Cell-culture and analytical laboratories need to keep small liquid samples moving for hours or days: microplates, dishes, tubes and flasks. They want a benchtop orbital shaker with a large flat platform and a digital display. The platform moves in a small level circle without turning. Staff set speed and time with gloved hands, start a run and leave it overnight, often beside other instruments. The shaker must therefore stay where it was put, bear spills and daily wiping, and be light enough for one person to lift.

Flask clamps and tube racks with M4 screws must fit the platform. Loose ware must also have a place to stand.

We assemble, wire and test in house, and have lathes, mills, grinders and a small press shop. Regular suppliers offer sheet metal, welding, castings, forgings, powder metal, extrusions, plastics, rubber, printing, coatings and circuit boards.

| Need | Target or limit |
|---|---|
| Volume | 3,000 a year |
| Factory cost | under €300 |
| Orbit diameter | 2.5 to 3.5 mm |
| Speed | 150 to 1,000 rpm |
| Load, up to 1,000 rpm | 3 kg, its centre up to 80 mm above the platform's middle |
| Platform | at least 195 x 260 mm; two 127.76 x 85.48 mm microplates side by side |
| Body without cord | at most 290 wide, 470 deep, 120 mm high |
| Mass | at most 10.5 kg |
| Staying put | no creep on a smooth bench, empty or loaded |
| Running life | 20,000 h |
| Surroundings | 5 to 45 °C; water and 70% ethanol; a 100 ml spill must not reach live parts |
| Timer | runs up to 72 h |
| Key force | at most 4.5 N |
| Mains | 230 V, IEC 60320 C14 inlet, IEC 61010-1 |

# The design

**What the orbit does to the load**

I take an orbit of 3 mm, so the throw is 1.5 mm. At 1,000 rpm the platform's acceleration is 0.0015 × 104.7² = 16.4 m/s², or 1.7 g. Two things follow. The 3 kg load pulls sideways with 49 N, and a rubber mat alone cannot hold ware at top speed. The platform therefore needs clamp threads and places to hook a band, as well as a mat.

The load's centre is about 105 mm above the bearings that carry the platform. With the platform's own share this gives about 5.6 N·m of tilt, so those bearings must also hold the platform down.

**Three cranks under the platform**

A single central crank needs a separate link to stop the platform turning, and one post would take all the tilt. Two cranks have dead points when both throws lie along the line between them. Three equal cranks, not in line, keep the plate parallel and carry each other past those points. At (±48, -32) and (0, 64) mm their least support height is 86 mm, so tilt puts about 65 N on one post. Each post bearing is screwed down against this.

Each eccentric turns in two 6001 bearings, with ground spacers between them. If one post takes the whole 69 N of a 4.2 kg moving group, the upper bearing sees 69 × 39/11 = 245 N, plus about 80 N from the belt. With a rating near 5 kN, life is (5,000/325)³ million turns, or about 60,000 h at 1,000 rpm before axial load.

**One belt, and why it has no teeth**

A brushless motor suits the 20,000 h; brushes would be a wear part. It is rated 20 W at 4,000 rpm. Pulleys of 24 and 72 mm datum diameter give 3:1, so 1,200 rpm at the platform needs 3,600 at the motor. I set 1,200 rpm as the top speed for loads up to 1.5 kg, which keeps the forces on the cranks below those of 3 kg at 1,000 rpm.

One section Y V-belt of 615 mm drives all three cranks. A toothed belt would fix their phase to a tooth and fight the plate; a V-belt creeps until the plate has its way. The motor pulley has 104° of wrap. At 15 N tension and friction of 0.3 it can pass about 22 N, while 20 W at 3,600 rpm needs 4.4 N. The motor's plate slides 12 mm to tighten and 4 mm to slacken.

**Keeping it in one place**

Without counterweights, 4.2 kg at 1,000 rpm would push with 69 N against a loaded weight of 122 N. The load varies, so I balance the middle: the moving group of about 1.2 kg and 1.3 kg on it. A slot in each large pulley lightens the post's side by about 1,250 g·mm; three give 3,750/1.5 = 2.5 kg.

That leaves 28 N with 3 kg at 1,000 rpm, which needs a friction factor of 28/122 = 0.23. Empty at 1,200 rpm, the excess is 31 N and the factor 0.34.

The drive base is grey iron, 184 x 242 x 18 mm with raised wells, and weighs about 5.2 kg. The same base in aluminium would save over 3 kg, but the empty factor would rise to about 0.5, too much for a damp bench. Six suction feet add grip. Each has a solid sole inside its thin skirt, because a hollow cup alone is softer sideways. I estimate the lowest sway at 1,850 rpm empty and over 1,500 rpm with 3 kg, still to be tested. Even below resonance, sway enlarges the push by 1/(1 - (1,200/1,850)²) = 1.7 empty and up to 1.8 with 3 kg. The factors become 0.58 and 0.41, so the suction must make up the grip. If it measures too little, the soles must be stiffened and the empty top speed cut to 1,000 rpm, which needs 0.33.

**Platform and clamps**

The tray is 2 mm aluminium 5052, with 222 x 299 mm between its lips. It has 69 M4 holes for clamps and racks. Drawn collars give each thread 3.7 mm, about five turns instead of three. Corner tabs turn down so that a band can hook under them. The ribbed nitrile mat, 220 x 296 mm, lies between the lips and lifts off.

**Getting motion out and keeping liquid from getting in**

Four stand-offs join the drive plate to the tray through holes in the deck. A bellows at each would flex a thousand times a minute. Instead, each hole has a 5 mm collar, and a rubber cap on the stand-off overhangs it with about 1.5 mm to spare all round the orbit. Six floor slots let out what still enters, and the power supply stands 10 mm above the floor.

The nose slopes 22.5° for the panel. One polyester film covers the panel, with seven embossed keys over tactile switches. It is left unglued round each key so that it gives easily. Two four-digit displays show speed and time.

**Electrics in a closed case**

The fused C14 inlet feeds a bought 24 V, 65 W supply. The shaker draws about 25 W, and this reserve lets me leave out cooling vents. Earth goes to the iron base and, by a flexible loop, to the drive plate. Toothed washers bite through the tray's anodising.

**Making 3,000 a year**

- Housings: injection-moulded flame-retardant PC-ABS with 3 mm walls. A folded steel case would need separate collars, bosses and panel frame. A small cover closes a notch under the nose.
- Large pulleys: sintered. The cost aim decides this, since the press forms the counterweight slot; bolted weights would add parts and machining. Groove and bore are then turned together.
- Drive base: sand cast, with three wells bored in one set-up. The drive plate's bearing registers are also bored in one set-up, on the same centres.
- Eccentrics, bearing housings and motor pulley: turned. Motor plate: laser cut. Tray: punched and bent. Mat, caps and feet: pressed rubber.
- Bearings, belt, motor, supply, inlet, displays, switches and stand-offs are bought.

**Order of assembly**

Bearings and spacers go onto the eccentrics, and these into the wells with circlips. Pulleys, motor and slack belt follow. The drive plate, with its bearings and stand-offs, slips onto the posts only with the cranks in phase. It is screwed down and the belt tensioned. The drive goes into the lower housing on eight screws from below. After wiring, eleven screws close the case; caps, tray and mat come last.

**Check against the brief**

| Target | Verdict |
|---|---|
| Volume | processes chosen for it; shop hours to be worked out |
| Orbit | met, 3 mm against 2.5 to 3.5 |
| Speed | to be tested; the 3:1 ratio allows 1,200 rpm, but control at the low end is unproven |
| 3 kg load | post and bearing loads are low; full-load run to be tested |
| Platform | met, 220 x 296 mm mat against 195 x 260; two microplates side by side take 171 x 128 |
| Body | met, 260 x 427 x 106.5 mm against 290 x 470 x 120 |
| Mass | met, 9.4 kg against 10.5 |
| Staying put | to be tested with the suction; needs friction of 0.58 empty at 1,200 rpm and 0.41 with 3 kg at 1,000, sway included |
| 20,000 h | to be tested; the main bearings reach about 60,000 h by calculation, before axial load |
| 5 to 45 °C | to be tested, as the case has no cooling vents |
| Cleaning and spill | to be tested |
| 72 h timer | four digits with a colon suffice; control to be tested |
| Key force | to be tested on all seven keys; 3.8 N worked out for the largest |
| Mains | C14 inlet fitted; IEC 61010-1 to be tested |
| Cost | not costed; parts and labour must be priced against €300; one motor and belt, and weights formed in the pulleys, serve it |

The balance is a compromise at every load but one. The counterweights also lie about 30 mm below the tray, so a rocking couple remains for the feet. It is largest with 3 kg at 80 mm, and whether a foot lifts must be worked out. The belt needs tensioning again after running in, which means opening the case unless the drive is run in first; that step must join the assembly. Ware on the mat must be banded at high speed.

design.py (build123d, millimetres) builds the pieces and their assembly, and ends with product, the parts list, where each made piece names the folder of its shop programs. Its other words: bodies: what moves as one, the first standing still; joins: how the copies of a body hold; joints: a tree, each at 0 in the pose drawn; after: joints that move first; loose: taken away before the rest moves; loops: pins that close a linkage; couples: gears, screws, belts and cables; order: each copy with the way it comes from, and how far; show: about six seconds of the product at work; carries: the load of its use; yearly: how many are made in a year; spec: the ratings, loads, sizes and flows of such a product; harnesses: wires and cables with their ends, holds and runs, cut to length. Part 1 of 2:

FILE: design.py
"""Digital orbital shaker: a tray on three belt-driven eccentrics, orbit 3 mm, 100 to 1200 rpm."""

from functools import cache
from math import acos, atan, atan2, cos, degrees, dist, radians, sin, sqrt, tan

from build123d import *


UP = (Align.CENTER, Align.CENTER, Align.MIN)
DOWN = (Align.CENTER, Align.CENTER, Align.MAX)
FLIP, SIDEWAYS = Rot(180, 0, 0), Rot(0, -90, 0)

# Housings; x = y = 0 is the middle of the tray's orbit
BODY_W, REAR_Y, NOSE_Y = 260, 167, -257
NOSE_R, NOSE_CORNER_R, REAR_CORNER_R, EDGE_R = 1000, 16, 9, 3
BOTTOM_Z, SEAM_Z, DECK_Z = 22, 61, 86
SLOPE, KNEE_Y, CREASE_Y = 22.5, -182, -167  # seam and deck turn down toward the nose
WALL, ROOF, DRAFT = 3, 3.5, 1
ROOT_R, GRILLE_AT = 1, (46, -214)
SEAM_GAP = 0.6
TONGUE_H, TONGUE_IN, MOULD_PLAY = 2.5, 1.5, 0.25  # the housings overlap inside the seam
FLOOR_Z = BOTTOM_Z + WALL
UPPER_LEAN, LOWER_LEAN = (3.2, 1.6, 3.2), (7.5, 5, 1)  # of sides, nose and rear, away from the seam
SIDE_BULGE = 0.2  # of the lean
FLUTES, FLUTE_PITCH, FLUTE_W, FLUTE_DEPTH, FLUTE_TOP = 6, 49, 14, 2.5, 51
RECESS_W, RECESS_L, RECESS_DEPTH = 225, 306, 1
COLLAR_BORE, COLLAR_WALL, COLLAR_H = 20, 2, 4  # spill rims round the stand-offs, above the deck
DRAINS, DRAIN_W, DRAIN_L = [(x, y) for x in (-92, 92) for y in (45, -95, -165)], 4, 20  # slots in the floor
BOSS_H, TOWER_D, TOWER_DRAFT = 13, 11.5, 0.75
TOWERS = [(s * x, y) for s in (-1, 1) for x, y in ((110, 152), (110, 49), (110, -98), (110, -232), (35, -242))] + [(-25, 149)]
COVER_X, COVER_W = 85, 15
COVER_END_Y, COVER_SCREW_Y = -238, -230
INLET = Pos(-65, REAR_Y, SEAM_Z) * Rot(-degrees(atan(LOWER_LEAN[2] / (SEAM_Z - BOTTOM_Z))), 0, 0) * Pos(0, 0, -18) * Rot(-90, 0, -90)
INLET_CUT, INLET_FLANGE = (27.5, 32), 3  # IEC 60320 C14 inlet with a fuse drawer, on its side
SUPPLY_L, SUPPLY_W, SUPPLY_H, SUPPLY_T, HEADER_X, HEADER_H = 76.2, 50.8, 25, 1.6, 35, 10  # open frame, 3 x 2 inch
SUPPLY_X, SUPPLY_Y, SUPPLY_Z = 54, 133, FLOOR_Z + 10  # on bosses, clear of a wet floor
SUPPLY_HOLES = [(SUPPLY_X + sx * 69.9 / 2, SUPPLY_Y + sy * 44.5 / 2) for sx in (-1, 1) for sy in (-1, 1)]
MAINS_CLIP, MAINS_CLIP_Z = (-30, 105), FLOOR_Z + 13  # its screw, on a boss

# Feet
FOOT_X, FOOT_YS = 101, (126, -38, -194)
FEET = [(x, y) for x in (-FOOT_X, FOOT_X) for y in FOOT_YS]
FOOT_D, FOOT_DOME_H, FOOT_HUB_D, FOOT_H = 43, 13, 18, 17  # rubber of 70 Shore A
SOLE_D, SOLE_GAP, CUP_DEPTH, LIP_W = 22, 0.5, 9, 1  # the cup gives, and its sole stands on the bench
STUD, STUD_FLATS, STUD_H, STUD_D, STUD_L = Pos(0, 0, BOTTOM_Z) * FLIP, 10, 15, 6, 10  # a spanner takes it above the rubber
INSERT_D, INSERT_GRIP, INSERT_ROOM, FOOT_BOSS_H = STUD_D + 1, 0.3, STUD_L + 1.5, 14  # heat-set
KEEL_X, KEEL_W, KEEL_H = FOOT_X - 2, 2.2, 13  # a rib ties each side's three bosses together

# Control panel; its y runs up the slope and is 0 at the crease
PANEL = Plane(Pos(0, CREASE_Y, DECK_Z) * Rot(SLOPE, 0, 0))
FILM_W, FILM_TOP, FILM_FRONT, FILM_R, FILM_T, EMBOSS_H = 244, -4.5, -89.5, 7, 0.25, 0.5
GROUPS = (-42.5, -7)  # speed and time
WINDOWS, WINDOW_W, WINDOW_H, WINDOW_R = [(x, -38.5) for x in GROUPS], 31, 13.5, 2
KEYS = [(x + dx, y, 12) for x in GROUPS for dx, y in ((-10, -64.5), (7.5, -58), (7.5, -71))] + [(21, -69.5, 14.5)]  # x, y, size
KEY_TRAVEL, KEY_PLAY, KEY_POCKET, SWITCH_H = 0.25, 0.25, 0.8, 9.5  # the play lies between each key and its switch
LAMPS, LAMP_D = [(-43.5, -64.5), (31, -64.5)], 2.5  # running and standby
LENS_AT, LENS_W, LENS_H, LENS_R, LENS_T = (sum(GROUPS) / 2, WINDOWS[0][1]), 74, 20, 2, 1
BOARD_AT, BOARD_W, BOARD_H, BOARD_R, BOARD_T = (-17.5, -46.5), 165, 65, 2, 1.6
BOARD_DEPTH = SWITCH_H + FILM_T - EMBOSS_H + KEY_PLAY
ON_BOARD = PANEL.offset(-BOARD_DEPTH).location
BOARD = ON_BOARD * Pos(0, 0, -BOARD_T)
BOARD_SCREWS = [(BOARD_AT[0] + dx, BOARD_AT[1] + dy) for dx in (-76, 0, 76) for dy in (-28, 28)]
PILOT_D, PILOT_L, DISPLAY_HOLE = 2.4, 7.8, 0.8
DISPLAY_PINS = [(2.54 * (k - 2.5) * s, -5.08 * s) for s in (1, -1) for k in range(6)]

THROW = 1.5
M4_CORE, THREAD_L, DRILLED_L, SUNK_M3 = 3.3, 10, 13, 6.72  # tapped holes; ISO 10642 head
M4_WASHER, WIDE_WASHER = (4.3, 9, 0.8), (4.3, 12, 1)  # bore, outside, thickness
CRANKS = [(-48, -32), (48, -32), (0, 64)]
PAD_H, BASE_W, BASE_REAR, BASE_FRONT, BASE_T, CAST_DRAFT = 2, 184, 92, -150, 18, 2
BASE_Z = FLOOR_Z + PAD_H
PAD_W, PAD_L, PAD_Y, PAD_R, PAD_HOLE, PAD_T = 140, 166, 5, 5, 30, 3  # foam, squeezed to PAD_H
BASE_SCREWS = [(x, y) for x in (-82, 82) for y in (80, 10, -60, -130)]
MAIN_BEARING, POST_BEARING = (12, 17.1, 28, 8), (10, 15.1, 26, 8)  # 6001-2Z C3 and 6000-2RS C3: bore, inner ring, outside, width
JOURNAL_D, WELL_BORE = MAIN_BEARING[0] + 0.005, MAIN_BEARING[2] - 0.005  # k5 and K7
POST_D, CUP_BORE = POST_BEARING[0] - 0.005, POST_BEARING[2] - 0.01  # h6, as the load turns with the post, and M7
WELL_D, WELL_H, WELL_HOLE, LEDGE_H, LEAD_IN = 40, 25.5, 24, 3, 0.5
INNER_SPACER, OUTER_SPACER, SPACER_H = (12.2, 16), (24, 27.8), 3  # bore, outside; both are ground to one height
BEARING_STACK = 2 * MAIN_BEARING[3] + SPACER_H
BORE_GROOVE, SHAFT_GROOVE = (29.4, 1.3), (11.5, 1.1)  # DIN 472 28 and DIN 471 12
COLLAR_Z = BASE_Z + LEDGE_H + BEARING_STACK
JOURNAL_L, COLLAR_D, COLLAR_L, SEAT_D, SEAT_L, STEP_D, STEP_L, POST_L = BEARING_STACK + 2.5, 17, 5, 16, 12.5, 12.5, 2.5, 7.7
SEAT_PLAY, FLAT_DEPTH, FLAT_L, CHAMFER, POST_RELIEF = 0.02, 1, 8, 0.4, 9.5
PULLEY_Z, POST_Z = COLLAR_Z + COLLAR_L, COLLAR_Z + COLLAR_L + SEAT_L + STEP_L
PULLEY_D, MOTOR_PULLEY_D, BELT_Y, SET_SCREW_Y = 72, 24, 12, 4.5  # datum diameters; heights on the pulley
PULLEY_T, SKIRT_H, SKIRT_BORE, LIGHT_R, LIGHT_W, LIGHT_ANGLE = 12, 4.5, 49, 20, 17, 130
DATUM_W, V_RIM, V_DEPTH, V_ANGLE, MOTOR_V_ANGLE = 5.3, 1.6, 4.7, 36, 32  # ISO 4183 groove Y, above and below 60 across
BELT_Z = PULLEY_Z + BELT_Y
MOTOR_AT, MOTOR_D, MOTOR_L, MOTOR_PCD, SPIGOT_D, SHAFT_D = (0, -132.5), 45, 22, 28, 16, 5
NOTCH_W, NOTCH_Y, MOTOR_PAD_H, MOTOR_SLOT_X = 54, -116, 22.5, 38
BELT_TAKE_UP, BELT_SLACK_OFF = 12, 4  # the motor's slide each way; a pull of 24 N on its plate puts 15 N in the belt
MOTOR_PLATE_W, MOTOR_PLATE_L, MOTOR_PLATE_T = 92, 44, 3
MOTOR_Z = BASE_Z + MOTOR_PAD_H
MOTOR_SCREWS = [(s * MOTOR_SLOT_X, MOTOR_AT[1]) for s in (-1, 1)]
FLANGE_T, HUB_D, HUB_L, MOTOR_PULLEY_BORE = 8.5, 16, 7, SHAFT_D + 0.02  # motor pulley
HUB_SCREW_Z, SET_SCREW_REACH, TAP_ROOM = (FLANGE_T + HUB_L) / 2, 18, 5
EARTH_PADS, PLATE_EARTH, LUG_T, LOCK_T = [(-68, 81), (-79, 62)], (-65, 66), 1, 0.5
CLIP_T, CLIP_REACH = 2.4, 8  # P-clips: both legs, and from the screw to the cable
SUPPLY_CLIPS, BOND_CLIP, PLATE_CLIP = [(84, 68), (84, -2), (84, -105)], (-84, 38), (-66, 38)  # their screws
CUP_D, CUP_LIP, CUP_HOLE, CUP_PCD = 42, 1.5, 22, 34  # bearing housing
REGISTER_D, REGISTER_H = POST_BEARING[2] + 0.01, 2  # H7; the post bearings stand this far into the plate, which puts the cranks in phase
CUP_SEAT = POST_BEARING[3] - REGISTER_H
PLATE_Z, PLATE_T, PLATE_HOLE, PLATE_W, PLATE_L, PLATE_TIP_Y = POST_Z + CUP_SEAT, 5, 20, 144, 148, 96
PLATE_SINK_D, PLATE_SINK_H, PLATE_CLEAR_D = 9, 2, 4.5
STANDOFFS, STANDOFF_FLATS, STANDOFF_H = [(x, y) for x in (-50, 50) for y in (-64, 64)], 7, 10
STANDOFF_TOP = PLATE_Z + PLATE_T + STANDOFF_H
CAP_T, CAP_PLAY, CAP_GRIP = 1.5, 1.5, 0.2  # drip caps: wall, room round the collars, squeeze on the stand-offs

# Tray and mat
TRAY_W, TRAY_L, TRAY_T, BEND_R = 222, 299, 2, 2
LIP_H, LIP_SETBACK, LIP_CORNER_R = 13.5, 24.5, 2
RELIEF_W, RELIEF_DEPTH = 2, 3  # beside each lip's bend
LIP_HOLE, LIP_HOLE_IN, LIP_HOLE_Z = 2, 4.5, 8.5
CORNER_CUT, TAB_W, TAB_L, TAB_APEX, TAB_R, TAB_ANGLE = 13, 15, 3, 5.5, 10, 45  # a harness band of 3 mm hooks under each tab
DIMPLE_D, DIMPLE_H = 10, 3
CLAMP_PATTERNS = [  # x and y of the M4 holes for flask clamps and racks, to each side of the middle
    ((0, 45, 90), (0, 43, 86, 129)),  # 35 x 10 ml
    ((25, 75), (0, 57, 114)),  # 20 x 25 ml
    ((0, 75), (0, 57, 114)),  # 15 x 50 ml
    ((0, 75), (43, 114)),  # 12 x 125 ml
    ((55,), (0, 96)),  # 6 x 250 ml, or 4 x 500 ml
]
CLAMP_HOLES = sorted({(sx * x, sy * y) for xs, ys in CLAMP_PATTERNS for x in xs for y in ys for sx in (-1, 1) for sy in (-1, 1)})
CLAMP_COLLAR_H = 1.7  # drawn collars hold the threads
TRAY_Z = STANDOFF_TOP + DIMPLE_H
MAT_W, MAT_L, MAT_T, MAT_CHAMFER = 220, 296, 3, 1
RIBS, RIB_H, RIB_LAND = 70, 1.4, 0.5
RIB_PITCH = MAT_W / RIBS


def at(places, z, turn=Rot()):
    return [Pos(x, y, z) * turn for x, y in places]


def outline(knee, z, slope, side, nose, rear, inset=0):
    """A housing's plan as two faces: level behind the knee and sloping before it."""
    half = BODY_W / 2 - side - inset
    reach = (knee - NOSE_Y - nose - inset) / cos(radians(slope))
    end = NOSE_R - sqrt(NOSE_R**2 - half**2) - reach
    with BuildSketch(Pos(0, knee, z)) as back:
        Rectangle(2 * half, REAR_Y - rear - inset - knee, align=(Align.CENTER, Align.MIN))
        fillet(back.vertices().group_by(Axis.Y)[-1], REAR_CORNER_R - min(inset, WALL))
    with BuildSketch(Pos(0, knee, z) * Rot(slope, 0, 0)) as front:
        with BuildLine():
            Polyline((-half, end), (-half, 0), (half, 0), (half, end))
            ThreePointArc((half, end), (0, -reach), (-half, end))
        make_face()
        fillet(front.vertices().group_by(Axis.Y)[0], NOSE_CORNER_R - inset)
    return [back.sketch.face(), front.sketch.face()]


def lofted(*plans):
    """The solid through several such plans."""
    rings = [Wire([*back.edges().sort_by(Axis.Y)[1:], *front.edges().sort_by(Axis.Y)[:-1]]) for back, front in plans]
    return Solid(Shell([*Shell.make_loft(rings).faces(), *plans[0], *plans[-1]])).fix()


def seam_band(low, high, inset):
    """A drafted plug that follows the seam, from low to high above it."""
    return lofted(*[outline(KNEE_Y, SEAM_Z + h, SLOPE, 0, 0, 0, inset + h * tan(radians(DRAFT))) for h in (low, high)])


@cache
def upper_body(inset=0, roof=0):
    rows = zip((0, 0.5, 1), (0, 0.5 - SIDE_BULGE, 1))
    low, high = SEAM_Z + SEAM_GAP, DECK_Z - roof
    return lofted(*[outline(KNEE_Y + t * (CREASE_Y - KNEE_Y), low + t * (high - low), SLOPE, *[k * v for v in UPPER_LEAN], inset) for t, k in rows])


@cache
def lower_body(inset=0, floor=0, rise=0):
    rows = zip((0, 0.5, 1), (0, 0.5 - SIDE_BULGE, 1))
    high, low, (side, nose, rear) = SEAM_Z + rise, BOTTOM_Z + floor, LOWER_LEAN
    return lofted(*[outline(KNEE_Y, high + t * (low - high), degrees(atan((1 - t) * tan(radians(SLOPE)))), k * side, k * nose, t * rear, inset) for t, k in rows])


def boss_z(y):
    """Where a tower of the lower housing meets its boss in the upper one."""
    return round(DECK_Z - ROOF - BOSS_H - max(CREASE_Y - y, 0) * tan(radians(SLOPE)))


def pin(d, h, draft=DRAFT, align=UP, mode=Mode.ADD):
    """A drafted round boss or hole that is d across at its free end."""
    radii = (d / 2 + h * tan(radians(draft)), d / 2)
    return Cone(*(radii if align == UP else radii[::-1]), h, align=align, mode=mode)


def blind_m4():
    """Cuts a blind M4 thread, and the tap drill's hole below it."""
    Hole(2, THREAD_L)
    Hole(M4_CORE / 2, DRILLED_L)


def flute_blocks(grow):
    with BuildPart() as blocks:
        with BuildSketch(Plane.YZ) as ends:
            with GridLocations(FLUTE_PITCH, 0, FLUTES, 1):
                Trapezoid(FLUTE_W + 2 * grow + 1, FLUTE_TOP + grow, 90 - DRAFT, align=(Align.CENTER, Align.MIN))
            fillet(ends.vertices().group_by(Axis.Y)[-1], 3 + grow)
        extrude(amount=BODY_W, both=True)
    return blocks.part


@cache
def lower_shell():
    """The lower housing's plain wall, with its flutes and the tongue of the seam."""
    with BuildPart() as room:
        add(lower_body(WALL, WALL, TONGUE_H))
        fillet(room.faces().sort_by(Axis.Z)[0].edges(), 1.5)
        add(flute_blocks(2.5) - lower_body(WALL + FLUTE_DEPTH, -1), mode=Mode.SUBTRACT)
    with BuildPart() as shell:
        add(lower_body())
        fillet(shell.faces().sort_by(Axis.Z)[0].edges(), EDGE_R)
        add(flute_blocks(0) - lower_body(FLUTE_DEPTH, -1), mode=Mode.SUBTRACT)
        add(seam_band(0, TONGUE_H, TONGUE_IN))
        add(room.part, mode=Mode.SUBTRACT)
    return shell.part


def cover_block(play, draft):
    with BuildPart() as block:
        with BuildSketch(Pos(COVER_X, COVER_END_Y + play, BOTTOM_Z + 15)):
            Rectangle(COVER_W + 2 * play, 30, align=(Align.CENTER, Align.MAX))
        extrude(amount=-16, taper=draft)
    return block.part


def floor_bosses():
    with BuildPart() as bosses:
        for x, y in TOWERS:
            with Locations((x, y, BOTTOM_Z + 1)):
                pin(TOWER_D, boss_z(y) - BOTTOM_Z - 1, TOWER_DRAFT)
        with Locations(at(BASE_SCREWS, BOTTOM_Z + 1)):  # pads under the drive base
            pin(WIDE_WASHER[1] + 6, BASE_Z - BOTTOM_Z - 1, 10)
        with Locations(at(FEET, BOTTOM_Z + 1)):
            pin(2 * INSERT_D, FOOT_BOSS_H - 1)
        with BuildSketch(Pos(0, (FOOT_YS[0] + FOOT_YS[-1]) / 2, BOTTOM_Z + 1)), GridLocations(2 * KEEL_X, 0, 2, 1):
            Rectangle(KEEL_W, FOOT_YS[0] - FOOT_YS[-1])
        extrude(amount=KEEL_H - 1, taper=DRAFT)
        with Locations(at(SUPPLY_HOLES, BOTTOM_Z + 1)):
            pin(6.5, SUPPLY_Z - BOTTOM_Z - 1)
        with Locations((*MAINS_CLIP, BOTTOM_Z + 1)):
            pin(8, MAINS_CLIP_Z - BOTTOM_Z - 1)
    return bosses.part


def floor_holes():
    with BuildPart() as holes:
        for x, y in TOWERS:  # the towers' screws go in from below
            with Locations((x, y, BOTTOM_Z)):
                pin(TOWER_D - 4, boss_z(y) - BOTTOM_Z - WALL, TOWER_DRAFT)
                Cylinder(2, boss_z(y) - BOTTOM_Z, align=UP)
        with Locations(at(BASE_SCREWS, BOTTOM_Z)):
            pin(WIDE_WASHER[1] + 1, PAD_H)
            pin(5, WALL + PAD_H)
        with Locations(at(FEET, BOTTOM_Z)):
            pin(INSERT_D - INSERT_GRIP, INSERT_ROOM, 0.5)
        with BuildSketch(Plane.XY.offset(FLOOR_Z)), Locations(DRAINS):
            SlotOverall(DRAIN_L, DRAIN_W, rotation=90)
        extrude(amount=-WALL, taper=-DRAFT)
        with Locations((COVER_X, COVER_SCREW_Y, FLOOR_Z)):
            Cylinder(1.7, WALL, align=DOWN)
        with Locations((*GRILLE_AT, BOTTOM_Z)), GridLocations(5, 5, 4, 3):  # sound holes under the beeper
            pin(2.5, WALL)
    return holes.part


def inlet_opening(depth):
    with BuildSketch(INLET) as opening:
        RectangleRounded(*INLET_CUT, 1.5)
    return extrude(opening.sketch.moved(Pos(0, -2 * WALL, 0)), depth + 2 * WALL, dir=(0, 1, 0), mode=Mode.PRIVATE)


def make_lower_housing():
    with BuildPart() as housing:
        add(lower_shell())
        add(floor_bosses())
        fillet(housing.faces().filter_by(Plane.XY).filter_by_position(Axis.Z, FLOOR_Z - 0.1, FLOOR_Z + 0.1)[0].inner_wires().edges(), ROOT_R)
        with Locations(at(SUPPLY_HOLES, SUPPLY_Z)):
            pin(2.3, SUPPLY_Z - FLOOR_Z, 0.5, DOWN, Mode.SUBTRACT)
        with Locations((*MAINS_CLIP, MAINS_CLIP_Z)):
            pin(2.7, MAINS_CLIP_Z - FLOOR_Z, 0.5, DOWN, Mode.SUBTRACT)
        add([floor_holes(), cover_block(MOULD_PLAY, 0), inlet_opening(WALL)], mode=Mode.SUBTRACT)
    return housing.part


def make_blanking_cover():
    with BuildPart() as cover:
        add(lower_shell() & cover_block(0, DRAFT))
        with BuildSketch(Plane.XY.offset(FLOOR_Z)):  # tongue and boss
            with Locations((COVER_X, COVER_SCREW_Y - 3)):
                RectangleRounded(COVER_W - 2, 18, 2)
        extrude(amount=2)
        with Locations((COVER_X, COVER_SCREW_Y, FLOOR_Z)):
            pin(6.5, 7)
            pin(2.3, 7, 0.6, align=UP, mode=Mode.SUBTRACT)
    return cover.part


def film_outline(grow=0):
    half, front = FILM_W / 2 + grow, FILM_FRONT - grow
    end = front + NOSE_R - sqrt(NOSE_R**2 - half**2)
    with BuildSketch() as film:
        with BuildLine():
            Polyline((-half, end), (-half, FILM_TOP + grow), (half, FILM_TOP + grow), (half, end))
            ThreePointArc((half, end), (0, front), (-half, end))
        make_face()
        fillet(film.vertices(), FILM_R + grow)
    return film.sketch


def roof_bosses():
    with BuildPart() as bosses:
        for x, y in TOWERS:
            with Locations((x, y, DECK_Z - ROOF + 1)):
                pin(7, DECK_Z - ROOF + 1 - boss_z(y), align=DOWN)
        split(bisect_by=PANEL.offset(-ROOF / 2), keep=Keep.BOTTOM)
        with Locations(at(STANDOFFS, DECK_Z - ROOF + 1)):
            pin(COLLAR_BORE + 2 * COLLAR_WALL, ROOF - 1 + COLLAR_H)
        for x, y in BOARD_SCREWS:  # oval bosses leave along the mould's pull and hold slanted screws
            for rise in (0, BOARD_DEPTH - 2):
                with BuildSketch(ON_BOARD * Pos(x, y - 1.2 + rise * tan(radians(SLOPE)), rise)):
                    SlotCenterToCenter(2.4, 6 + 2 * rise * tan(radians(DRAFT)), rotation=90)
            loft()
    return bosses.part


def roof_openings():
    """Recesses and openings of the panel and the collars' bores; all run along the mould's pull."""
    pull = (0, 0, 1)
    with BuildPart() as openings:
        with BuildSketch(PANEL.offset(-FILM_T)):
            add(film_outline(0.3))
        extrude(amount=2, dir=pull)
        with BuildSketch(PANEL.offset(-FILM_T - LENS_T)):
            with Locations(LENS_AT):
                RectangleRounded(LENS_W + 0.6, LENS_H + 1.4, LENS_R)
        extrude(amount=2, dir=pull)
        with BuildSketch(PANEL.offset(-FILM_T - KEY_POCKET)):  # the film is unglued round each key, so that it gives at 4 N
            for x, y, size in KEYS:
                with Locations((x, y)):
                    RectangleRounded(size + 4, size + 4, 3)
        extrude(amount=2, dir=pull)
        with BuildSketch(PANEL.offset(-2)):
            with Locations(WINDOWS):
                RectangleRounded(WINDOW_W + 0.5, WINDOW_H + 2.5, 1)
            with Locations([key[:2] for key in KEYS]):
                RectangleRounded(10, 10, 2)
            with Locations(LAMPS):
                Circle(LAMP_D / 2 + 0.5)
        extrude(amount=2.5, dir=pull, both=True)
        with Locations(at(STANDOFFS, DECK_Z + COLLAR_H)):
            pin(COLLAR_BORE, ROOF + COLLAR_H, align=DOWN)
    return openings.part


def top_edges(body):
    return [edge for face in body.faces() if face.normal_at().Z > 0.8 for edge in face.edges()]


def seam_groove():
    return seam_band(0, TONGUE_H + 0.3, TONGUE_IN - MOULD_PLAY)


def upper_room():
    with BuildPart() as room:
        add(upper_body(WALL, ROOF))
        fillet(top_edges(room), ROOT_R)
    return room.part


def upper_moulding():
    with BuildPart() as housing:
        add(upper_body())
        fillet(top_edges(housing), EDGE_R)
        with BuildSketch(Plane.XY.offset(DECK_Z)):
            RectangleRounded(RECESS_W, RECESS_L, 3)
        extrude(amount=-RECESS_DEPTH, taper=15, mode=Mode.SUBTRACT)
        add([upper_room(), seam_groove()], mode=Mode.SUBTRACT)
        add(roof_bosses())
        ceiling = housing.faces().filter_by(lambda face: face.normal_at().Z < -0.8).sort_by(SortBy.AREA)[-1]
        fillet(ceiling.inner_wires().edges(), ROOT_R)
        add(roof_openings(), mode=Mode.SUBTRACT)
        with Locations([(x, y, boss_z(y)) for x, y in TOWERS]):
            pin(2.7, BOSS_H - 1, 0.5, mode=Mode.SUBTRACT)
    return housing.part


def make_upper_housing():
    with BuildPart() as housing:
        add(upper_moulding())
        with Locations([ON_BOARD * Pos(p) * FLIP for p in BOARD_SCREWS]):
            Hole(PILOT_D / 2, PILOT_L)
    return housing.part


def key_pads(z):
    with BuildPart() as pads:
        for x, y, size in KEYS:
            with BuildSketch(Pos(x, y, z)):
                RectangleRounded(size, size, 1.5)
            extrude(amount=EMBOSS_H, taper=45)
        with Locations(at(LAMPS, z)):  # the lamps shine through these
            pin(LAMP_D - 2 * EMBOSS_H, EMBOSS_H, 45)
    return pads.part


def make_keypad():
    with BuildPart() as keypad:
        extrude(film_outline(), FILM_T)
        add(key_pads(FILM_T))  # the keys are embossed
        add(key_pads(0), mode=Mode.SUBTRACT)
        with BuildSketch():  # windows are cut out, with the tinted filter behind them
            with Locations(WINDOWS):
                RectangleRounded(WINDOW_W, WINDOW_H, WINDOW_R)
        extrude(amount=FILM_T, mode=Mode.SUBTRACT)
    return keypad.part


def make_display_filter():
    with BuildPart() as lens:
        with BuildSketch():
            RectangleRounded(LENS_W, LENS_H, LENS_R)
        extrude(amount=LENS_T)
    return lens.part


def make_main_board():
    with BuildPart() as board:
        with BuildSketch():
            with Locations(BOARD_AT):
                RectangleRounded(BOARD_W, BOARD_H, BOARD_R)
            with Locations(BOARD_SCREWS):
                Circle(1.6, mode=Mode.SUBTRACT)
            with Locations(WINDOWS), Locations(DISPLAY_PINS):
                Circle(DISPLAY_HOLE / 2, mode=Mode.SUBTRACT)
        extrude(amount=BOARD_T)
    return board.part


def make_foot():
    """Seated on its six feet, the body sways at about 1850 rpm, or 1500 with 3.6 kg: above top speed."""
    rim, hub, sole = FOOT_D / 2, FOOT_HUB_D / 2, SOLE_D / 2
    with BuildPart() as foot:
        with BuildSketch(Plane.XZ):
            with BuildLine():
                Polyline((hub, FOOT_DOME_H), (hub - 0.3, FOOT_H), (0, FOOT_H), (0, SOLE_GAP), (sole, SOLE_GAP), (sole + 0.3, CUP_DEPTH), (sole + 1.3, CUP_DEPTH))
                RadiusArc((sole + 1.3, CUP_DEPTH), (rim - LIP_W, 0), 24)  # the hollow that sucks
                Polyline((rim - LIP_W, 0), (rim, 0), (rim - 0.1, 0.8))
                RadiusArc((rim - 0.1, 0.8), (hub, FOOT_DOME_H), -24)
            make_face()
        revolve(axis=Axis.Z)
        add(STUD * make_foot_stud(), mode=Mode.SUBTRACT)
    return foot.part


# Drive


def make_damping_pad():
    with BuildPart() as pad:
        with BuildSketch():
            with Locations((0, PAD_Y)):
                RectangleRounded(PAD_W, PAD_L, PAD_R)
            with Locations(CRANKS):
                Circle(PAD_HOLE / 2, mode=Mode.SUBTRACT)
        extrude(amount=PAD_T)
    return pad.part


def base_casting(stock=0):
    """The drive base before it is machined."""
    with BuildPart() as casting:
        with BuildSketch() as plan:
            with Locations((0, BASE_FRONT)):
                Rectangle(BASE_W, BASE_REAR - BASE_FRONT, align=(Align.CENTER, Align.MIN))
            with Locations((0, BASE_FRONT)):
                SlotOverall(2 * (NOTCH_Y - BASE_FRONT) + NOTCH_W, NOTCH_W, rotation=90, mode=Mode.SUBTRACT)  # for the motor
            fillet(plan.vertices().filter_by(lambda v: v.Y != NOTCH_Y), 6)
        foot = plan.sketch.face()
        extrude(amount=BASE_T, taper=CAST_DRAFT)
        if stock:
            extrude(foot, amount=-stock, taper=-CAST_DRAFT)
        with Locations((0, 0, BASE_T)):
            with Locations(CRANKS):
                pin(WELL_D - 2 * stock * tan(radians(CAST_DRAFT)), WELL_H + stock - BASE_T, CAST_DRAFT)
            with Locations(MOTOR_SCREWS + EARTH_PADS):
                pin(13 - 2 * stock * tan(radians(CAST_DRAFT)), MOTOR_PAD_H + stock - BASE_T, CAST_DRAFT)
        deck = casting.faces().filter_by(Axis.Z).filter_by_position(Axis.Z, BASE_T - 0.1, BASE_T + 0.1)[0]
        fillet(deck.inner_wires().edges(), 3)
    return casting.part


def make_drive_base():
    with BuildPart() as base:
        add(base_casting())
        with Locations([(x, y, WELL_H) for x, y in CRANKS]):
            CounterBoreHole(WELL_HOLE / 2, WELL_BORE / 2, WELL_H - LEDGE_H)
            pin(WELL_BORE, LEAD_IN, 45, DOWN, Mode.SUBTRACT)
        with Locations([(x, y, LEDGE_H + BEARING_STACK) for x, y in CRANKS]):
            Cylinder(BORE_GROOVE[0] / 2, BORE_GROOVE[1], align=UP, mode=Mode.SUBTRACT)
        with Locations(at(BASE_SCREWS, 0, FLIP) + at(MOTOR_SCREWS + EARTH_PADS, MOTOR_PAD_H) + at(SUPPLY_CLIPS + [BOND_CLIP], BASE_T)):
            blind_m4()
    return base.part


def make_eccentric():
    """z = 0 is the shoulder that stands on the upper bearing; the post is thrown toward +x."""
    step_z = COLLAR_L + SEAT_L
    post_z, groove_w = step_z + STEP_L, SHAFT_GROOVE[1]
    with BuildPart() as shaft:
        Cylinder(JOURNAL_D / 2, JOURNAL_L, align=DOWN)
        Cylinder(COLLAR_D / 2, COLLAR_L, align=UP)
        Cylinder((SEAT_D - SEAT_PLAY) / 2, step_z, align=UP)
        with Locations((THROW, 0, step_z)):
            Cylinder(STEP_D / 2, STEP_L, align=UP)
            Cylinder(POST_D / 2, STEP_L + POST_L, align=UP)
        chamfer([shaft.edges().sort_by(Axis.Z)[k] for k in (0, -1)], CHAMFER)
        for x, z, d in ((0, -BEARING_STACK - groove_w, SHAFT_GROOVE[0]), (0, -groove_w, SHAFT_GROOVE[0]), (THROW, post_z, POST_RELIEF)):
            with BuildSketch(Pos(x, 0, z)):  # the circlip's groove, and two reliefs for the grinding wheel
                Circle(d)
                Circle(d / 2, mode=Mode.SUBTRACT)
            extrude(amount=groove_w, mode=Mode.SUBTRACT)
        with Locations((-SEAT_D / 2, 0, COLLAR_L + SET_SCREW_Y)):  # flat for the set screw; it puts the weight opposite the post
            Box(2 * FLAT_DEPTH, SEAT_D, FLAT_L, mode=Mode.SUBTRACT)
        with Locations((THROW, 0, post_z + POST_L)):
            blind_m4()
    return shaft.part


def make_inner_spacer():
    return make_ring(*INNER_SPACER, SPACER_H)


def make_outer_spacer():
    return make_ring(*OUTER_SPACER, SPACER_H)


def v_section(r, angle, out=V_RIM + 1, deep=V_DEPTH):
    """Corners (radius, height) of a V about the datum radius r."""
    k = tan(radians(angle / 2))
    return [(r + h, s * (DATUM_W / 2 + h * k)) for h, s in ((out, 1), (-deep, 1), (-deep, -1), (out, -1))]


def pulley_blank(stock=0):
    """The slot lightens the post's side by 1250 g mm: three pulleys balance 2.5 kg on the orbit, the tray's group and 1.3 kg on it."""
    with BuildPart() as blank:
        with BuildSketch():
            Circle(PULLEY_D / 2 + V_RIM)
            Circle(SEAT_D / 2 - stock, mode=Mode.SUBTRACT)
            SlotArc(CenterArc((0, 0), LIGHT_R, -LIGHT_ANGLE / 2, LIGHT_ANGLE, mode=Mode.PRIVATE), LIGHT_W, mode=Mode.SUBTRACT)
        extrude(amount=PULLEY_T + SKIRT_H)
        with Locations((0, 0, PULLEY_T)):  # the skirt stands round the bearing housing
            Cylinder(SKIRT_BORE / 2, SKIRT_H, align=UP, mode=Mode.SUBTRACT)
    return blank.part


def make_pulley():
    with BuildPart() as pulley:
        add(pulley_blank())
        with BuildSketch(Plane.XZ.shift_origin((0, 0, BELT_Y))):
            Polygon(*v_section(PULLEY_D / 2, V_ANGLE), align=None)
        revolve(axis=Axis.Z, mode=Mode.SUBTRACT)
        with Locations(Pos(0, 0, SET_SCREW_Y) * SIDEWAYS):
            Cylinder(2, PULLEY_D, align=UP, mode=Mode.SUBTRACT)  # M4
            with Locations((0, 0, SET_SCREW_REACH)):
                Cylinder(TAP_ROOM / 2, PULLEY_D, align=UP, mode=Mode.SUBTRACT)
    return pulley.part


def make_motor_pulley():
    with BuildPart() as pulley:
        Cylinder(MOTOR_PULLEY_D / 2 + V_RIM, FLANGE_T)
        Cylinder(HUB_D / 2, FLANGE_T / 2 + HUB_L, align=UP)
        with BuildSketch(Plane.XZ):
            Polygon(*v_section(MOTOR_PULLEY_D / 2, MOTOR_V_ANGLE), align=None)
        revolve(axis=Axis.Z, mode=Mode.SUBTRACT)
        Hole(MOTOR_PULLEY_BORE / 2)
        with Locations(Pos(0, 0, HUB_SCREW_Z) * SIDEWAYS):
            Cylinder(1.5, HUB_D, align=UP, mode=Mode.SUBTRACT)  # M3
    return pulley.part


def bolt_circle(centre, pcd):
    return [(centre[0] + pcd / 2 * cos(radians(a)), centre[1] + pcd / 2 * sin(radians(a))) for a in (90, 210, 330)]


CUP_SCREWS = [p for crank in CRANKS for p in bolt_circle(crank, CUP_PCD)]


def motor_plate_outline():
    with BuildSketch() as plan:
        RectangleRounded(MOTOR_PLATE_W, MOTOR_PLATE_L, 5)
        Circle(SPIGOT_D / 2 + 0.15, mode=Mode.SUBTRACT)
        with Locations((0, (BELT_TAKE_UP - BELT_SLACK_OFF) / 2)), GridLocations(2 * MOTOR_SLOT_X, 0, 2, 1):  # the motor slides here to tension the belt
            SlotCenterToCenter(BELT_TAKE_UP + BELT_SLACK_OFF, 4.5, rotation=90, mode=Mode.SUBTRACT)
    return plan.sketch


def make_motor_plate():
    with BuildPart() as plate:
        extrude(motor_plate_outline(), MOTOR_PLATE_T)
        with Locations([(x, y, MOTOR_PLATE_T) for x, y in bolt_circle((0, 0), MOTOR_PCD)]):
            CounterSinkHole(1.7, SUNK_M3 / 2, counter_sink_angle=90)
    return plate.part


def make_bearing_housing():
    with BuildPart() as cup:
        Cylinder(CUP_D / 2, CUP_SEAT + CUP_LIP, align=DOWN)
        CounterBoreHole(CUP_HOLE / 2, CUP_BORE / 2, CUP_SEAT)
        pin(CUP_BORE, LEAD_IN, 45, DOWN, Mode.SUBTRACT)
        with Locations(bolt_circle((0, 0), CUP_PCD)):
            Hole(2)  # M4
    return cup.part


def plate_outline():
    x, y = PLATE_W / 2, PLATE_L / 2
    with BuildSketch() as plan:
        Polygon((-x, -y), (x, -y), (x, y), (0, PLATE_TIP_Y), (-x, y), align=None)
        fillet(plan.vertices(), 8)
        with Locations(CRANKS):
            Circle(PLATE_HOLE / 2, mode=Mode.SUBTRACT)
    return plan.sketch


def make_drive_plate():
    with BuildPart() as plate:
        extrude(plate_outline(), PLATE_T)
        with Locations([(x, y, PLATE_T) for x, y in CUP_SCREWS]):
            CounterBoreHole(PLATE_CLEAR_D / 2, PLATE_SINK_D / 2, PLATE_SINK_H)
        with Locations(CRANKS):
            Cylinder(REGISTER_D / 2, REGISTER_H, align=UP, mode=Mode.SUBTRACT)
        with Locations(STANDOFFS + [PLATE_EARTH, PLATE_CLIP]):
            Hole(2)  # M4
    return plate.part


def make_drip_cap():
    """z = 0 is the stand-off's top; the cap seals on the tray's dimple and sheds what runs down it outside the deck's collar."""
    seat, skirt, under = DIMPLE_D / 2, COLLAR_BORE / 2 + COLLAR_WALL + THROW + CAP_PLAY, DIMPLE_H - CAP_T
    with BuildPart() as cap:
        with BuildSketch(Plane.XZ):
            Polygon((0, 0), (0, -2 * CAP_T), (seat + 1, -2 * CAP_T), (seat + 1, -1), (seat + 2 + under, under), (skirt, under), (skirt, -CAP_T),
                    (skirt + CAP_T, -CAP_T), (skirt + CAP_T, DIMPLE_H), (seat + DIMPLE_H, DIMPLE_H), (seat, 0), align=None)
        revolve(axis=Axis.Z)
        with BuildSketch():
            RegularPolygon((STANDOFF_FLATS - CAP_GRIP) / 2, 6, major_radius=False, rotation=30)
        extrude(amount=-2 * CAP_T, mode=Mode.SUBTRACT)
    return cap.part


# Tray and mat


def make_tray():
    def bent(width, angle, leg):
        """A bend up from the edge y = 0 of the floor, and the leg that goes on from it."""
        hinge = Axis((0, 0, TRAY_T + BEND_R), (1, 0, 0))
        root = Face(Wire.make_polygon([(-width / 2, 0, 0), (width / 2, 0, 0), (width / 2, 0, TRAY_T), (-width / 2, 0, TRAY_T)]))
        return Solid.revolve(root, angle, hinge) + Solid.extrude(leg.face(), (0, 0, TRAY_T)).rotate(hinge, angle)

    outer = TRAY_T + BEND_R
    sides = [(Rot(0, 0, a), across / 2, along - 2 * LIP_SETBACK) for a, across, along in zip(range(0, 360, 90), 2 * (TRAY_L, TRAY_W), 2 * (TRAY_W, TRAY_L))]
    with BuildSketch() as tab:
        Polygon((-TAB_W / 2, TAB_L), (-TAB_W / 2, 0), (TAB_W / 2, 0), (TAB_W / 2, TAB_L), (0, TAB_APEX), align=None)
        fillet(tab.vertices().sort_by(Axis.Y)[-1], TAB_R)
    with BuildPart() as tray:
        with BuildSketch() as floor:
            Rectangle(TRAY_W, TRAY_L)
            chamfer(floor.vertices(), CORNER_CUT)
            for turn, edge, width in sides:
                with Locations(turn * Pos(0, edge)):
                    Rectangle(width, 2 * BEND_R, mode=Mode.SUBTRACT)
                    with GridLocations(width + RELIEF_W, 0, 2, 1):
                        Rectangle(RELIEF_W, 2 * RELIEF_DEPTH, mode=Mode.SUBTRACT)
        extrude(amount=TRAY_T)
        with Locations(CLAMP_HOLES):
            Cylinder(2 + TRAY_T / 2, CLAMP_COLLAR_H, align=DOWN)
            Hole(2)
        for turn, edge, width in sides:
            with BuildSketch(mode=Mode.PRIVATE) as lip:
                Rectangle(width, LIP_H - outer, align=(Align.CENTER, Align.MIN))
                fillet(lip.vertices().group_by(Axis.Y)[-1], LIP_CORNER_R)
                with Locations([(s * (width / 2 - LIP_HOLE_IN), LIP_HOLE_Z - outer) for s in (-1, 1)]):
                    Circle(LIP_HOLE / 2, mode=Mode.SUBTRACT)
            add(turn * Pos(0, edge - BEND_R) * bent(width, 90, lip.sketch_local))
        for sx, sy, a in ((1, 1, -45), (-1, 1, 45), (-1, -1, 135), (1, -1, -135)):  # corners turned down
            add(Pos(sx * (TRAY_W - CORNER_CUT) / 2, sy * (TRAY_L - CORNER_CUT) / 2, TRAY_T) * Rot(0, 0, a) * Rot(0, 180, 0) * bent(TAB_W, TAB_ANGLE, tab.sketch))
        for z, mode in ((0, Mode.ADD), (TRAY_T, Mode.SUBTRACT)):  # dimples for the screw heads
            with Locations([(x, y, z) for x, y in STANDOFFS]):
                pin(DIMPLE_D, DIMPLE_H, 45, DOWN, mode)
        with Locations(STANDOFFS):
            Hole(2.25)
    return tray.part


def make_mat():
    half, root = MAT_W / 2, MAT_T - RIB_H
    ribs = [(half - k * RIB_PITCH - dx, z) for k in range(RIBS) for dx, z in ((0, root), ((RIB_PITCH - RIB_LAND) / 2, MAT_T), ((RIB_PITCH + RIB_LAND) / 2, MAT_T))]
    with BuildPart() as mat:
        with BuildSketch(Plane.XZ):
            Polygon((-half, root), (-half, 0), (half, 0), *ribs, align=None)
        extrude(amount=MAT_L / 2, both=True)
        chamfer(mat.faces().sort_by(Axis.Z)[0].edges(), MAT_CHAMFER)  # clears the tray's bends
    return mat.part


# Bought parts


def make_screw(d, length, head_d=0, head_h=0, kind="pan"):
    with BuildPart() as screw:
        Cylinder(d / 2, length, align=DOWN)
        if kind == "sunk":
            Cone(d / 2, head_d / 2, (head_d - d) / 2, align=DOWN)
        elif head_h:
            Cylinder(head_d / 2, head_h, align=UP)
            fillet(screw.edges().sort_by(Axis.Z)[-1], 0.6 * head_h)
        with BuildSketch(Plane.XY.offset(head_h)):
            if kind == "pan":
                Rectangle(d, d / 4)
                Rectangle(d / 4, d)
            else:
                RegularPolygon(0.3 * d if head_d else d / 4, 6, major_radius=False)
        extrude(amount=-0.4 * d, mode=Mode.SUBTRACT)
    return screw.part


def make_ring(bore, outside, width):
    with BuildPart() as ring:
        Cylinder(outside / 2, width, align=UP)
        Hole(bore / 2)
    return ring.part


def make_circlip(inner, outer, thick, gap):
    with BuildPart() as clip:
        add(make_ring(inner, outer, thick))
        Box(gap, outer, thick, align=(Align.CENTER, Align.MAX, Align.MIN), mode=Mode.SUBTRACT)
    return clip.part


def make_hexagon(flats, height, d, stud, tapped=0):
    with BuildPart() as hexagon:
        with BuildSketch():
            RegularPolygon(flats / 2, 6, major_radius=False, rotation=30)
        extrude(amount=height)
        Cylinder(d / 2, stud, align=DOWN)
        if tapped:
            with Locations((0, 0, height)):
                Hole(d / 2, tapped)
    return hexagon.part


def make_foot_stud():
    return make_hexagon(STUD_FLATS, STUD_H, STUD_D, STUD_L, 2 * STUD_D)


def make_foot_insert():
    with BuildPart() as insert:
        Cylinder(INSERT_D / 2, STUD_L, align=DOWN)
        Hole(STUD_D / 2)
    return insert.part


def belt_path():
    """The datum line, anticlockwise round the four pulleys."""
    wheels = [(MOTOR_AT, MOTOR_PULLEY_D / 2), *[(CRANKS[k], PULLEY_D / 2) for k in (1, 2, 0)]]
    runs = list(zip(wheels, wheels[1:] + wheels[:1]))
    normals = [degrees(atan2(b[1] - a[1], b[0] - a[0]) - acos((ra - rb) / dist(a, b))) for (a, ra), (b, rb) in runs]
    with BuildLine() as path:
        for k, ((a, ra), (b, rb)) in enumerate(runs):
            arc = CenterArc(a, ra, normals[k - 1], (normals[k] - normals[k - 1]) % 360)
            Line(arc @ 1, Vector(b) + Vector(rb, 0).rotate(Axis.Z, normals[k]))
    return path.wire()


def make_belt():
    path = belt_path()
    with BuildPart() as belt:
        with BuildSketch(Plane((0, MOTOR_AT[1], 0), x_dir=(0, -1, 0), z_dir=(-1, 0, 0))):
            Polygon(*v_section(MOTOR_PULLEY_D / 2, V_ANGLE, 1, 3), align=None)
        sweep(path=path)
    return belt.part


def make_motor():
    with BuildPart() as motor:
        Cylinder(MOTOR_D / 2, MOTOR_L, align=DOWN)
        Cylinder(SPIGOT_D / 2, 2, align=UP)
        Cylinder(SHAFT_D / 2 + 0.05, 2 * MOTOR_L - 6, mode=Mode.SUBTRACT)
        with Locations(bolt_circle((0, 0), MOTOR_PCD)):
            Hole(1.5, 5)
    return motor.part


def make_motor_shaft():
    end = BELT_Z + FLANGE_T / 2 - MOTOR_Z
    with BuildPart() as shaft:
        with Locations((0, 0, end)):
            Cylinder(SHAFT_D / 2, end + MOTOR_L - 3.1, align=DOWN)
            with Locations((-SHAFT_D / 2, 0)):
                Box(1, SHAFT_D, FLANGE_T + HUB_L, align=DOWN, mode=Mode.SUBTRACT)
    return shaft.part


def make_power_supply():
    """Mains enters at -x, and 24 V leaves at +x."""
    tall = SUPPLY_H - SUPPLY_T
    with BuildPart() as supply:
        Box(SUPPLY_L, SUPPLY_W, SUPPLY_T, align=UP)
        with Locations([(x - SUPPLY_X, y - SUPPLY_Y) for x, y in SUPPLY_HOLES]):
            Hole(1.6)
        with Locations((0, 0, SUPPLY_T)):
            with Locations((7, 2)):  # transformer
                Box(15, 28, tall - 3, align=UP)
                Box(21, 15, tall, align=UP)
            with Locations((-20, -10)):  # choke
                Box(10, 12, 16, align=UP)
            with Locations((-13, 10)):  # capacitors
                Cylinder(8, tall - 1, align=UP)
            with Locations((23, -9), (23, 9)):
                Cylinder(4, 17, align=UP)
            with GridLocations(2 * HEADER_X, 0, 2, 1):  # JST VH headers
                Box(6, 12, HEADER_H, align=UP)
    return supply.part


INLET_PINS = {"L": (-7, 3), "N": (7, 3), "E": (0, 7)}


def make_mains_inlet():
    width, height = INLET_CUT
    with BuildPart() as inlet:
        with BuildSketch():
            RectangleRounded(31, 36, 2)
        extrude(amount=INLET_FLANGE)
        with BuildSketch():
            RectangleRounded(width - 0.4, height - 0.4, 2.3)
        extrude(amount=-24)
        with BuildSketch(Pos(0, 5, INLET_FLANGE)) as mouth:
            Rectangle(24.6, 16.6)
            chamfer(mouth.vertices().group_by(Axis.Y)[-1], 5)
        extrude(amount=-16.5, mode=Mode.SUBTRACT)
        with Locations(at(INLET_PINS.values(), -14)):
            Box(2, 4, 15.5, align=UP)
        with Locations(at(INLET_PINS.values(), -24)):
            Box(0.8, 6.3, 16)
        with BuildSketch(Plane.XZ):  # snaps
            Polygon((width / 2 - 0.5, -WALL - 0.1), (width / 2 - 0.5, -WALL - 7), (width / 2 + 1, -WALL - 0.1), align=None)
            mirror(about=Plane.YZ)
        extrude(amount=4, both=True)
        with BuildSketch(Pos(0, -10.2, INLET_FLANGE)):  # fuse drawer; it holds a quick 5 A fuse, 5 x 20, in the live core
            Rectangle(24, 8)
            Rectangle(23, 7, mode=Mode.SUBTRACT)
            with Locations((0, 3)):
                Rectangle(7, 2)
        extrude(amount=-1.5, mode=Mode.SUBTRACT)
    return inlet.part


def make_cable_clip(d):
    """The screw stands at the origin, and the cable runs along y at -x."""
    with BuildPart() as clip:
        with BuildSketch(Plane.XZ), Locations((-CLIP_REACH - d / 2, 0)):
            Rectangle(CLIP_REACH + d / 2 + 5, CLIP_T, align=(Align.MIN, Align.MIN))
            with Locations((0, (d + CLIP_T) / 2)):
                Circle((d + CLIP_T) / 2)
                Circle(d / 2, mode=Mode.SUBTRACT)
        extrude(amount=5, both=True)
        Hole(2.2)
    return clip.part


def make_display():
    with BuildPart() as display:
        Box(30, 14, 7.2, align=UP)
        with Locations(DISPLAY_PINS):
            Cylinder(0.25, 3, align=DOWN)
        with BuildSketch(Plane.XY.offset(7.2)):
            with GridLocations(7.4, 0, 4, 1):  # seven segments a digit
                with GridLocations(0, 4.2, 1, 3):
                    Rectangle(3.2, 0.8)
                with GridLocations(4.4, 4.2, 2, 2):
                    Rectangle(0.8, 3.2)
            with GridLocations(0, 4.2, 1, 2):  # colon
                Circle(0.5)
        extrude(amount=-0.2, mode=Mode.SUBTRACT)
    return display.part


def make_key_switch():
    with BuildPart() as body:
        Box(6, 6, 3.5, align=UP)
        with GridLocations(0, 4.5, 1, 2):
            Box(9, 0.7, 0.3, align=UP)
        with Locations((0, 0, 3.5)):
            Hole(1.85, 1.3)
    return body.part


def make_key_button():
    with BuildPart() as button:
        with Locations((0, 0, SWITCH_H)):
            Cylinder(1.75, SWITCH_H - 2.7, align=DOWN)
    return button.part


POSE, ORBIT = Rot(0, 0, -90), Pos(0, -THROW, 0)
EARTH_PLACES = at(EARTH_PADS, MOTOR_Z) + [ORBIT * Pos(*PLATE_EARTH, PLATE_Z) * FLIP]
CLIPS = {"Cable clip": (4, at(SUPPLY_CLIPS, BASE_Z + BASE_T, Rot(0, 0, 180))),  # size, places
         "Bond clip": (3, [Pos(*BOND_CLIP, BASE_Z + BASE_T), ORBIT * Pos(*PLATE_CLIP, PLATE_Z) * FLIP]),
         "Mains clip": (5, [Pos(*MAINS_CLIP, MAINS_CLIP_Z) * Rot(0, 0, -90)])}


def on_clips(name, z=0):
    return [place * Pos(0, 0, z) for place in CLIPS[name][1]]

if __name__ == "__main__":
    main_inner, main_outer = make_ring(*MAIN_BEARING[:2], MAIN_BEARING[3]), make_ring(MAIN_BEARING[1] + 0.6, *MAIN_BEARING[2:])
    post_inner, post_outer = make_ring(*POST_BEARING[:2], POST_BEARING[3]), make_ring(POST_BEARING[1] + 0.6, *POST_BEARING[2:])
    in_wells = at(CRANKS, BASE_Z + LEDGE_H) + at(CRANKS, COLLAR_Z - MAIN_BEARING[3])
    pan_m4, button_m4 = make_screw(4, 10, 8, 3.1), make_screw(4, 8, 7.6, 2.2, "socket")
    board_screw, housing_screw = make_screw(3, 8, 5.7, 2.5), make_screw(3.5, 13, 6.6, 2.9)
    washer, wide_washer, lock_washer = make_ring(*M4_WASHER), make_ring(*WIDE_WASHER), make_ring(4.3, 8, LOCK_T)
    foot, stud, insert, cap = make_foot(), make_foot_stud(), make_foot_insert(), make_drip_cap()
    eccentric, pulley, cup = make_eccentric(), make_pulley(), make_bearing_housing()
    inner_spacer, outer_spacer, between_bearings = make_inner_spacer(), make_outer_spacer(), at(CRANKS, BASE_Z + LEDGE_H + MAIN_BEARING[3])
    switch, button, display = make_key_switch(), make_key_button(), make_display()
    clips, clip_top = {name: make_cable_clip(d) for name, (d, _) in CLIPS.items()}, CLIP_T + M4_WASHER[2]
    assembly = Compound(children=[
        Pos() * make_lower_housing(),  # Lower housing-1
        Pos() * make_upper_housing(),  # Upper housing-1
        *[Pos(x, y, boss_z(y) - WALL) * FLIP * housing_screw for x, y in TOWERS],  # Housing screw
        Pos() * make_blanking_cover(),  # Blanking cover-1
        Pos(COVER_X, COVER_SCREW_Y, BOTTOM_Z) * FLIP * make_screw(3, 10, 5.7, 2.5),  # Cover screw-1
        *[p * STUD * insert for p in at(FEET, 0)],  # Foot insert
        *[p * foot for p in at(FEET, 0)],  # Suction foot
        *[p * STUD * stud for p in at(FEET, 0)],  # Foot stud
        PANEL.offset(-FILM_T).location * make_keypad(),  # Keypad-1
        PANEL.location * Pos(*LENS_AT, -FILM_T - LENS_T) * make_display_filter(),  # Display filter-1
        BOARD * make_main_board(),  # Main board-1
        *[ON_BOARD * Pos(p) * display for p in WINDOWS],  # LED display
        *[ON_BOARD * Pos(x, y) * switch for x, y, _ in KEYS],  # Key switch
        *[ON_BOARD * Pos(x, y) * button for x, y, _ in KEYS],  # Key button
        *[BOARD * p * board_screw for p in at(BOARD_SCREWS, 0, FLIP)],  # Board screw
        INLET * make_mains_inlet(),  # Mains inlet-1
        Pos(SUPPLY_X, SUPPLY_Y, SUPPLY_Z) * make_power_supply(),  # Power supply-1
        *[p * board_screw for p in at(SUPPLY_HOLES, SUPPLY_Z + SUPPLY_T)],  # Supply screw
        Pos(0, 0, FLOOR_Z) * make_damping_pad(),  # Damping pad-1
        Pos(0, 0, BASE_Z) * make_drive_base(),  # Drive base-1
        *[p * wide_washer for p in at(BASE_SCREWS, BASE_Z - WALL, FLIP)],  # Base washer
        *[p * make_screw(4, 12, 8, 3.1) for p in at(BASE_SCREWS, BASE_Z - WALL - WIDE_WASHER[2], FLIP)],  # Base screw
        *[p * lock_washer for p in EARTH_PLACES],  # Earth lock washer
        *[p * Pos(0, 0, LOCK_T + LUG_T) * make_screw(4, 6, 8, 3.1) for p in EARTH_PLACES],  # Earth screw
        *[p * clips["Cable clip"] for p in on_clips("Cable clip")],  # Cable clip
        *[p * clips["Bond clip"] for p in on_clips("Bond clip")],  # Bond clip
        *[p * clips["Mains clip"] for p in on_clips("Mains clip")],  # Mains clip
        *[p * washer for name in CLIPS for p in on_clips(name, CLIP_T)],  # Clip washer
        *[p * pan_m4 for p in on_clips("Cable clip", clip_top)],  # Clip screw
        *[p * make_screw(4, 8, 8, 3.1) for p in on_clips("Bond clip", clip_top)],  # Bond clip screw
        *[p * housing_screw for p in on_clips("Mains clip", clip_top)],  # Mains clip screw
        *[p * main_outer for p in in_wells],  # Main bearing outer ring
        *[p * main_inner for p in in_wells],  # Main bearing inner ring
        *[p * inner_spacer for p in between_bearings],  # Bearing spacer
        *[p * outer_spacer for p in between_bearings],  # Outer spacer
        *[p * make_circlip(23.6, BORE_GROOVE[0], 1.2, 5.4) for p in at(CRANKS, COLLAR_Z)],  # Bore circlip
        *[p * eccentric for p in at(CRANKS, COLLAR_Z, POSE)],  # Eccentric
        *[p * make_circlip(SHAFT_GROOVE[0], 15.1, 1, 3.3) for p in at(CRANKS, BASE_Z + LEDGE_H - 1)],  # Shaft circlip
        *[p * pulley for p in at(CRANKS, PULLEY_Z, POSE)],  # Weighted pulley
        *[p * Pos(FLAT_DEPTH - SEAT_D / 2 - 10, 0) * SIDEWAYS * make_screw(4, 10, kind="socket") for p in at(CRANKS, PULLEY_Z + SET_SCREW_Y, POSE)],  # Pulley set screw
        Pos(*MOTOR_AT, MOTOR_Z) * make_motor(),  # Motor-1
        Pos(*MOTOR_AT, MOTOR_Z) * make_motor_shaft(),  # Motor shaft-1
        Pos(*MOTOR_AT, MOTOR_Z) * make_motor_plate(),  # Motor plate-1
        *[p * make_screw(3, 6, SUNK_M3, kind="sunk") for p in at(bolt_circle(MOTOR_AT, MOTOR_PCD), MOTOR_Z + MOTOR_PLATE_T)],  # Motor screw
        *[p * washer for p in at(MOTOR_SCREWS, MOTOR_Z + MOTOR_PLATE_T)],  # Tension washer
        *[p * pan_m4 for p in at(MOTOR_SCREWS, MOTOR_Z + MOTOR_PLATE_T + M4_WASHER[2])],  # Tension screw
        Pos(*MOTOR_AT, BELT_Z) * FLIP * make_motor_pulley(),  # Motor pulley-1
        Pos(0.5 - SHAFT_D / 2 - 5, MOTOR_AT[1], BELT_Z - HUB_SCREW_Z) * SIDEWAYS * make_screw(3, 5, kind="socket"),  # Motor set screw-1
        Pos(0, 0, BELT_Z) * make_belt(),  # Belt-1
        *[ORBIT * p * cup for p in at(CRANKS, PLATE_Z)],  # Bearing housing
        *[ORBIT * p * post_outer for p in at(CRANKS, POST_Z)],  # Post bearing outer ring
        *[ORBIT * p * post_inner for p in at(CRANKS, POST_Z)],  # Post bearing inner ring
        *[ORBIT * p * wide_washer for p in at(CRANKS, PLATE_Z + REGISTER_H)],  # Post washer
        *[ORBIT * p * button_m4 for p in at(CRANKS, PLATE_Z + REGISTER_H + WIDE_WASHER[2])],  # Post screw
        ORBIT * Pos(0, 0, PLATE_Z) * make_drive_plate(),  # Drive plate-1
        *[ORBIT * p * make_screw(4, 10, 7.6, 2.2, "socket") for p in at(CUP_SCREWS, PLATE_Z + PLATE_T - PLATE_SINK_H)],  # Plate screw
        *[ORBIT * p * make_hexagon(STANDOFF_FLATS, STANDOFF_H, 4, 8, 8) for p in at(STANDOFFS, PLATE_Z + PLATE_T)],  # Stand-off
        *[ORBIT * p * cap for p in at(STANDOFFS, STANDOFF_TOP)],  # Drip cap
        ORBIT * Pos(0, 0, TRAY_Z) * make_tray(),  # Tray-1
        *[ORBIT * p * lock_washer for p in at(STANDOFFS, STANDOFF_TOP + TRAY_T)],  # Tray lock washer
        *[ORBIT * p * button_m4 for p in at(STANDOFFS, STANDOFF_TOP + TRAY_T + LOCK_T)],  # Tray screw
        ORBIT * Pos(0, 0, TRAY_Z + TRAY_T) * make_mat(),  # Mat-1
    ])


def copies(name, count):
    return [f"{name}-{k + 1}" for k in range(count)]


def made(folder, material, finish, **more):
    return {"folder": folder, "material": material, "finish": finish, **more}


def unit(name, material, finish, grams, **more):
    return {"bought": name, "material": material, "finish": finish, "grams": grams, **more}


def thread(d, pitch, start, end, male=False):
    return {"male": male, "d": d, "pitch": pitch, "from": list(start), "to": list(end)}


def put(names, way=(0, 0, 1), travel=70, **more):
    return {"put": [names] if isinstance(names, str) else names, "from": list(way), "travel": travel, **more}


def on_panel(x, y, z=0):
    return list(PANEL.from_local_coords((x, y, z)))
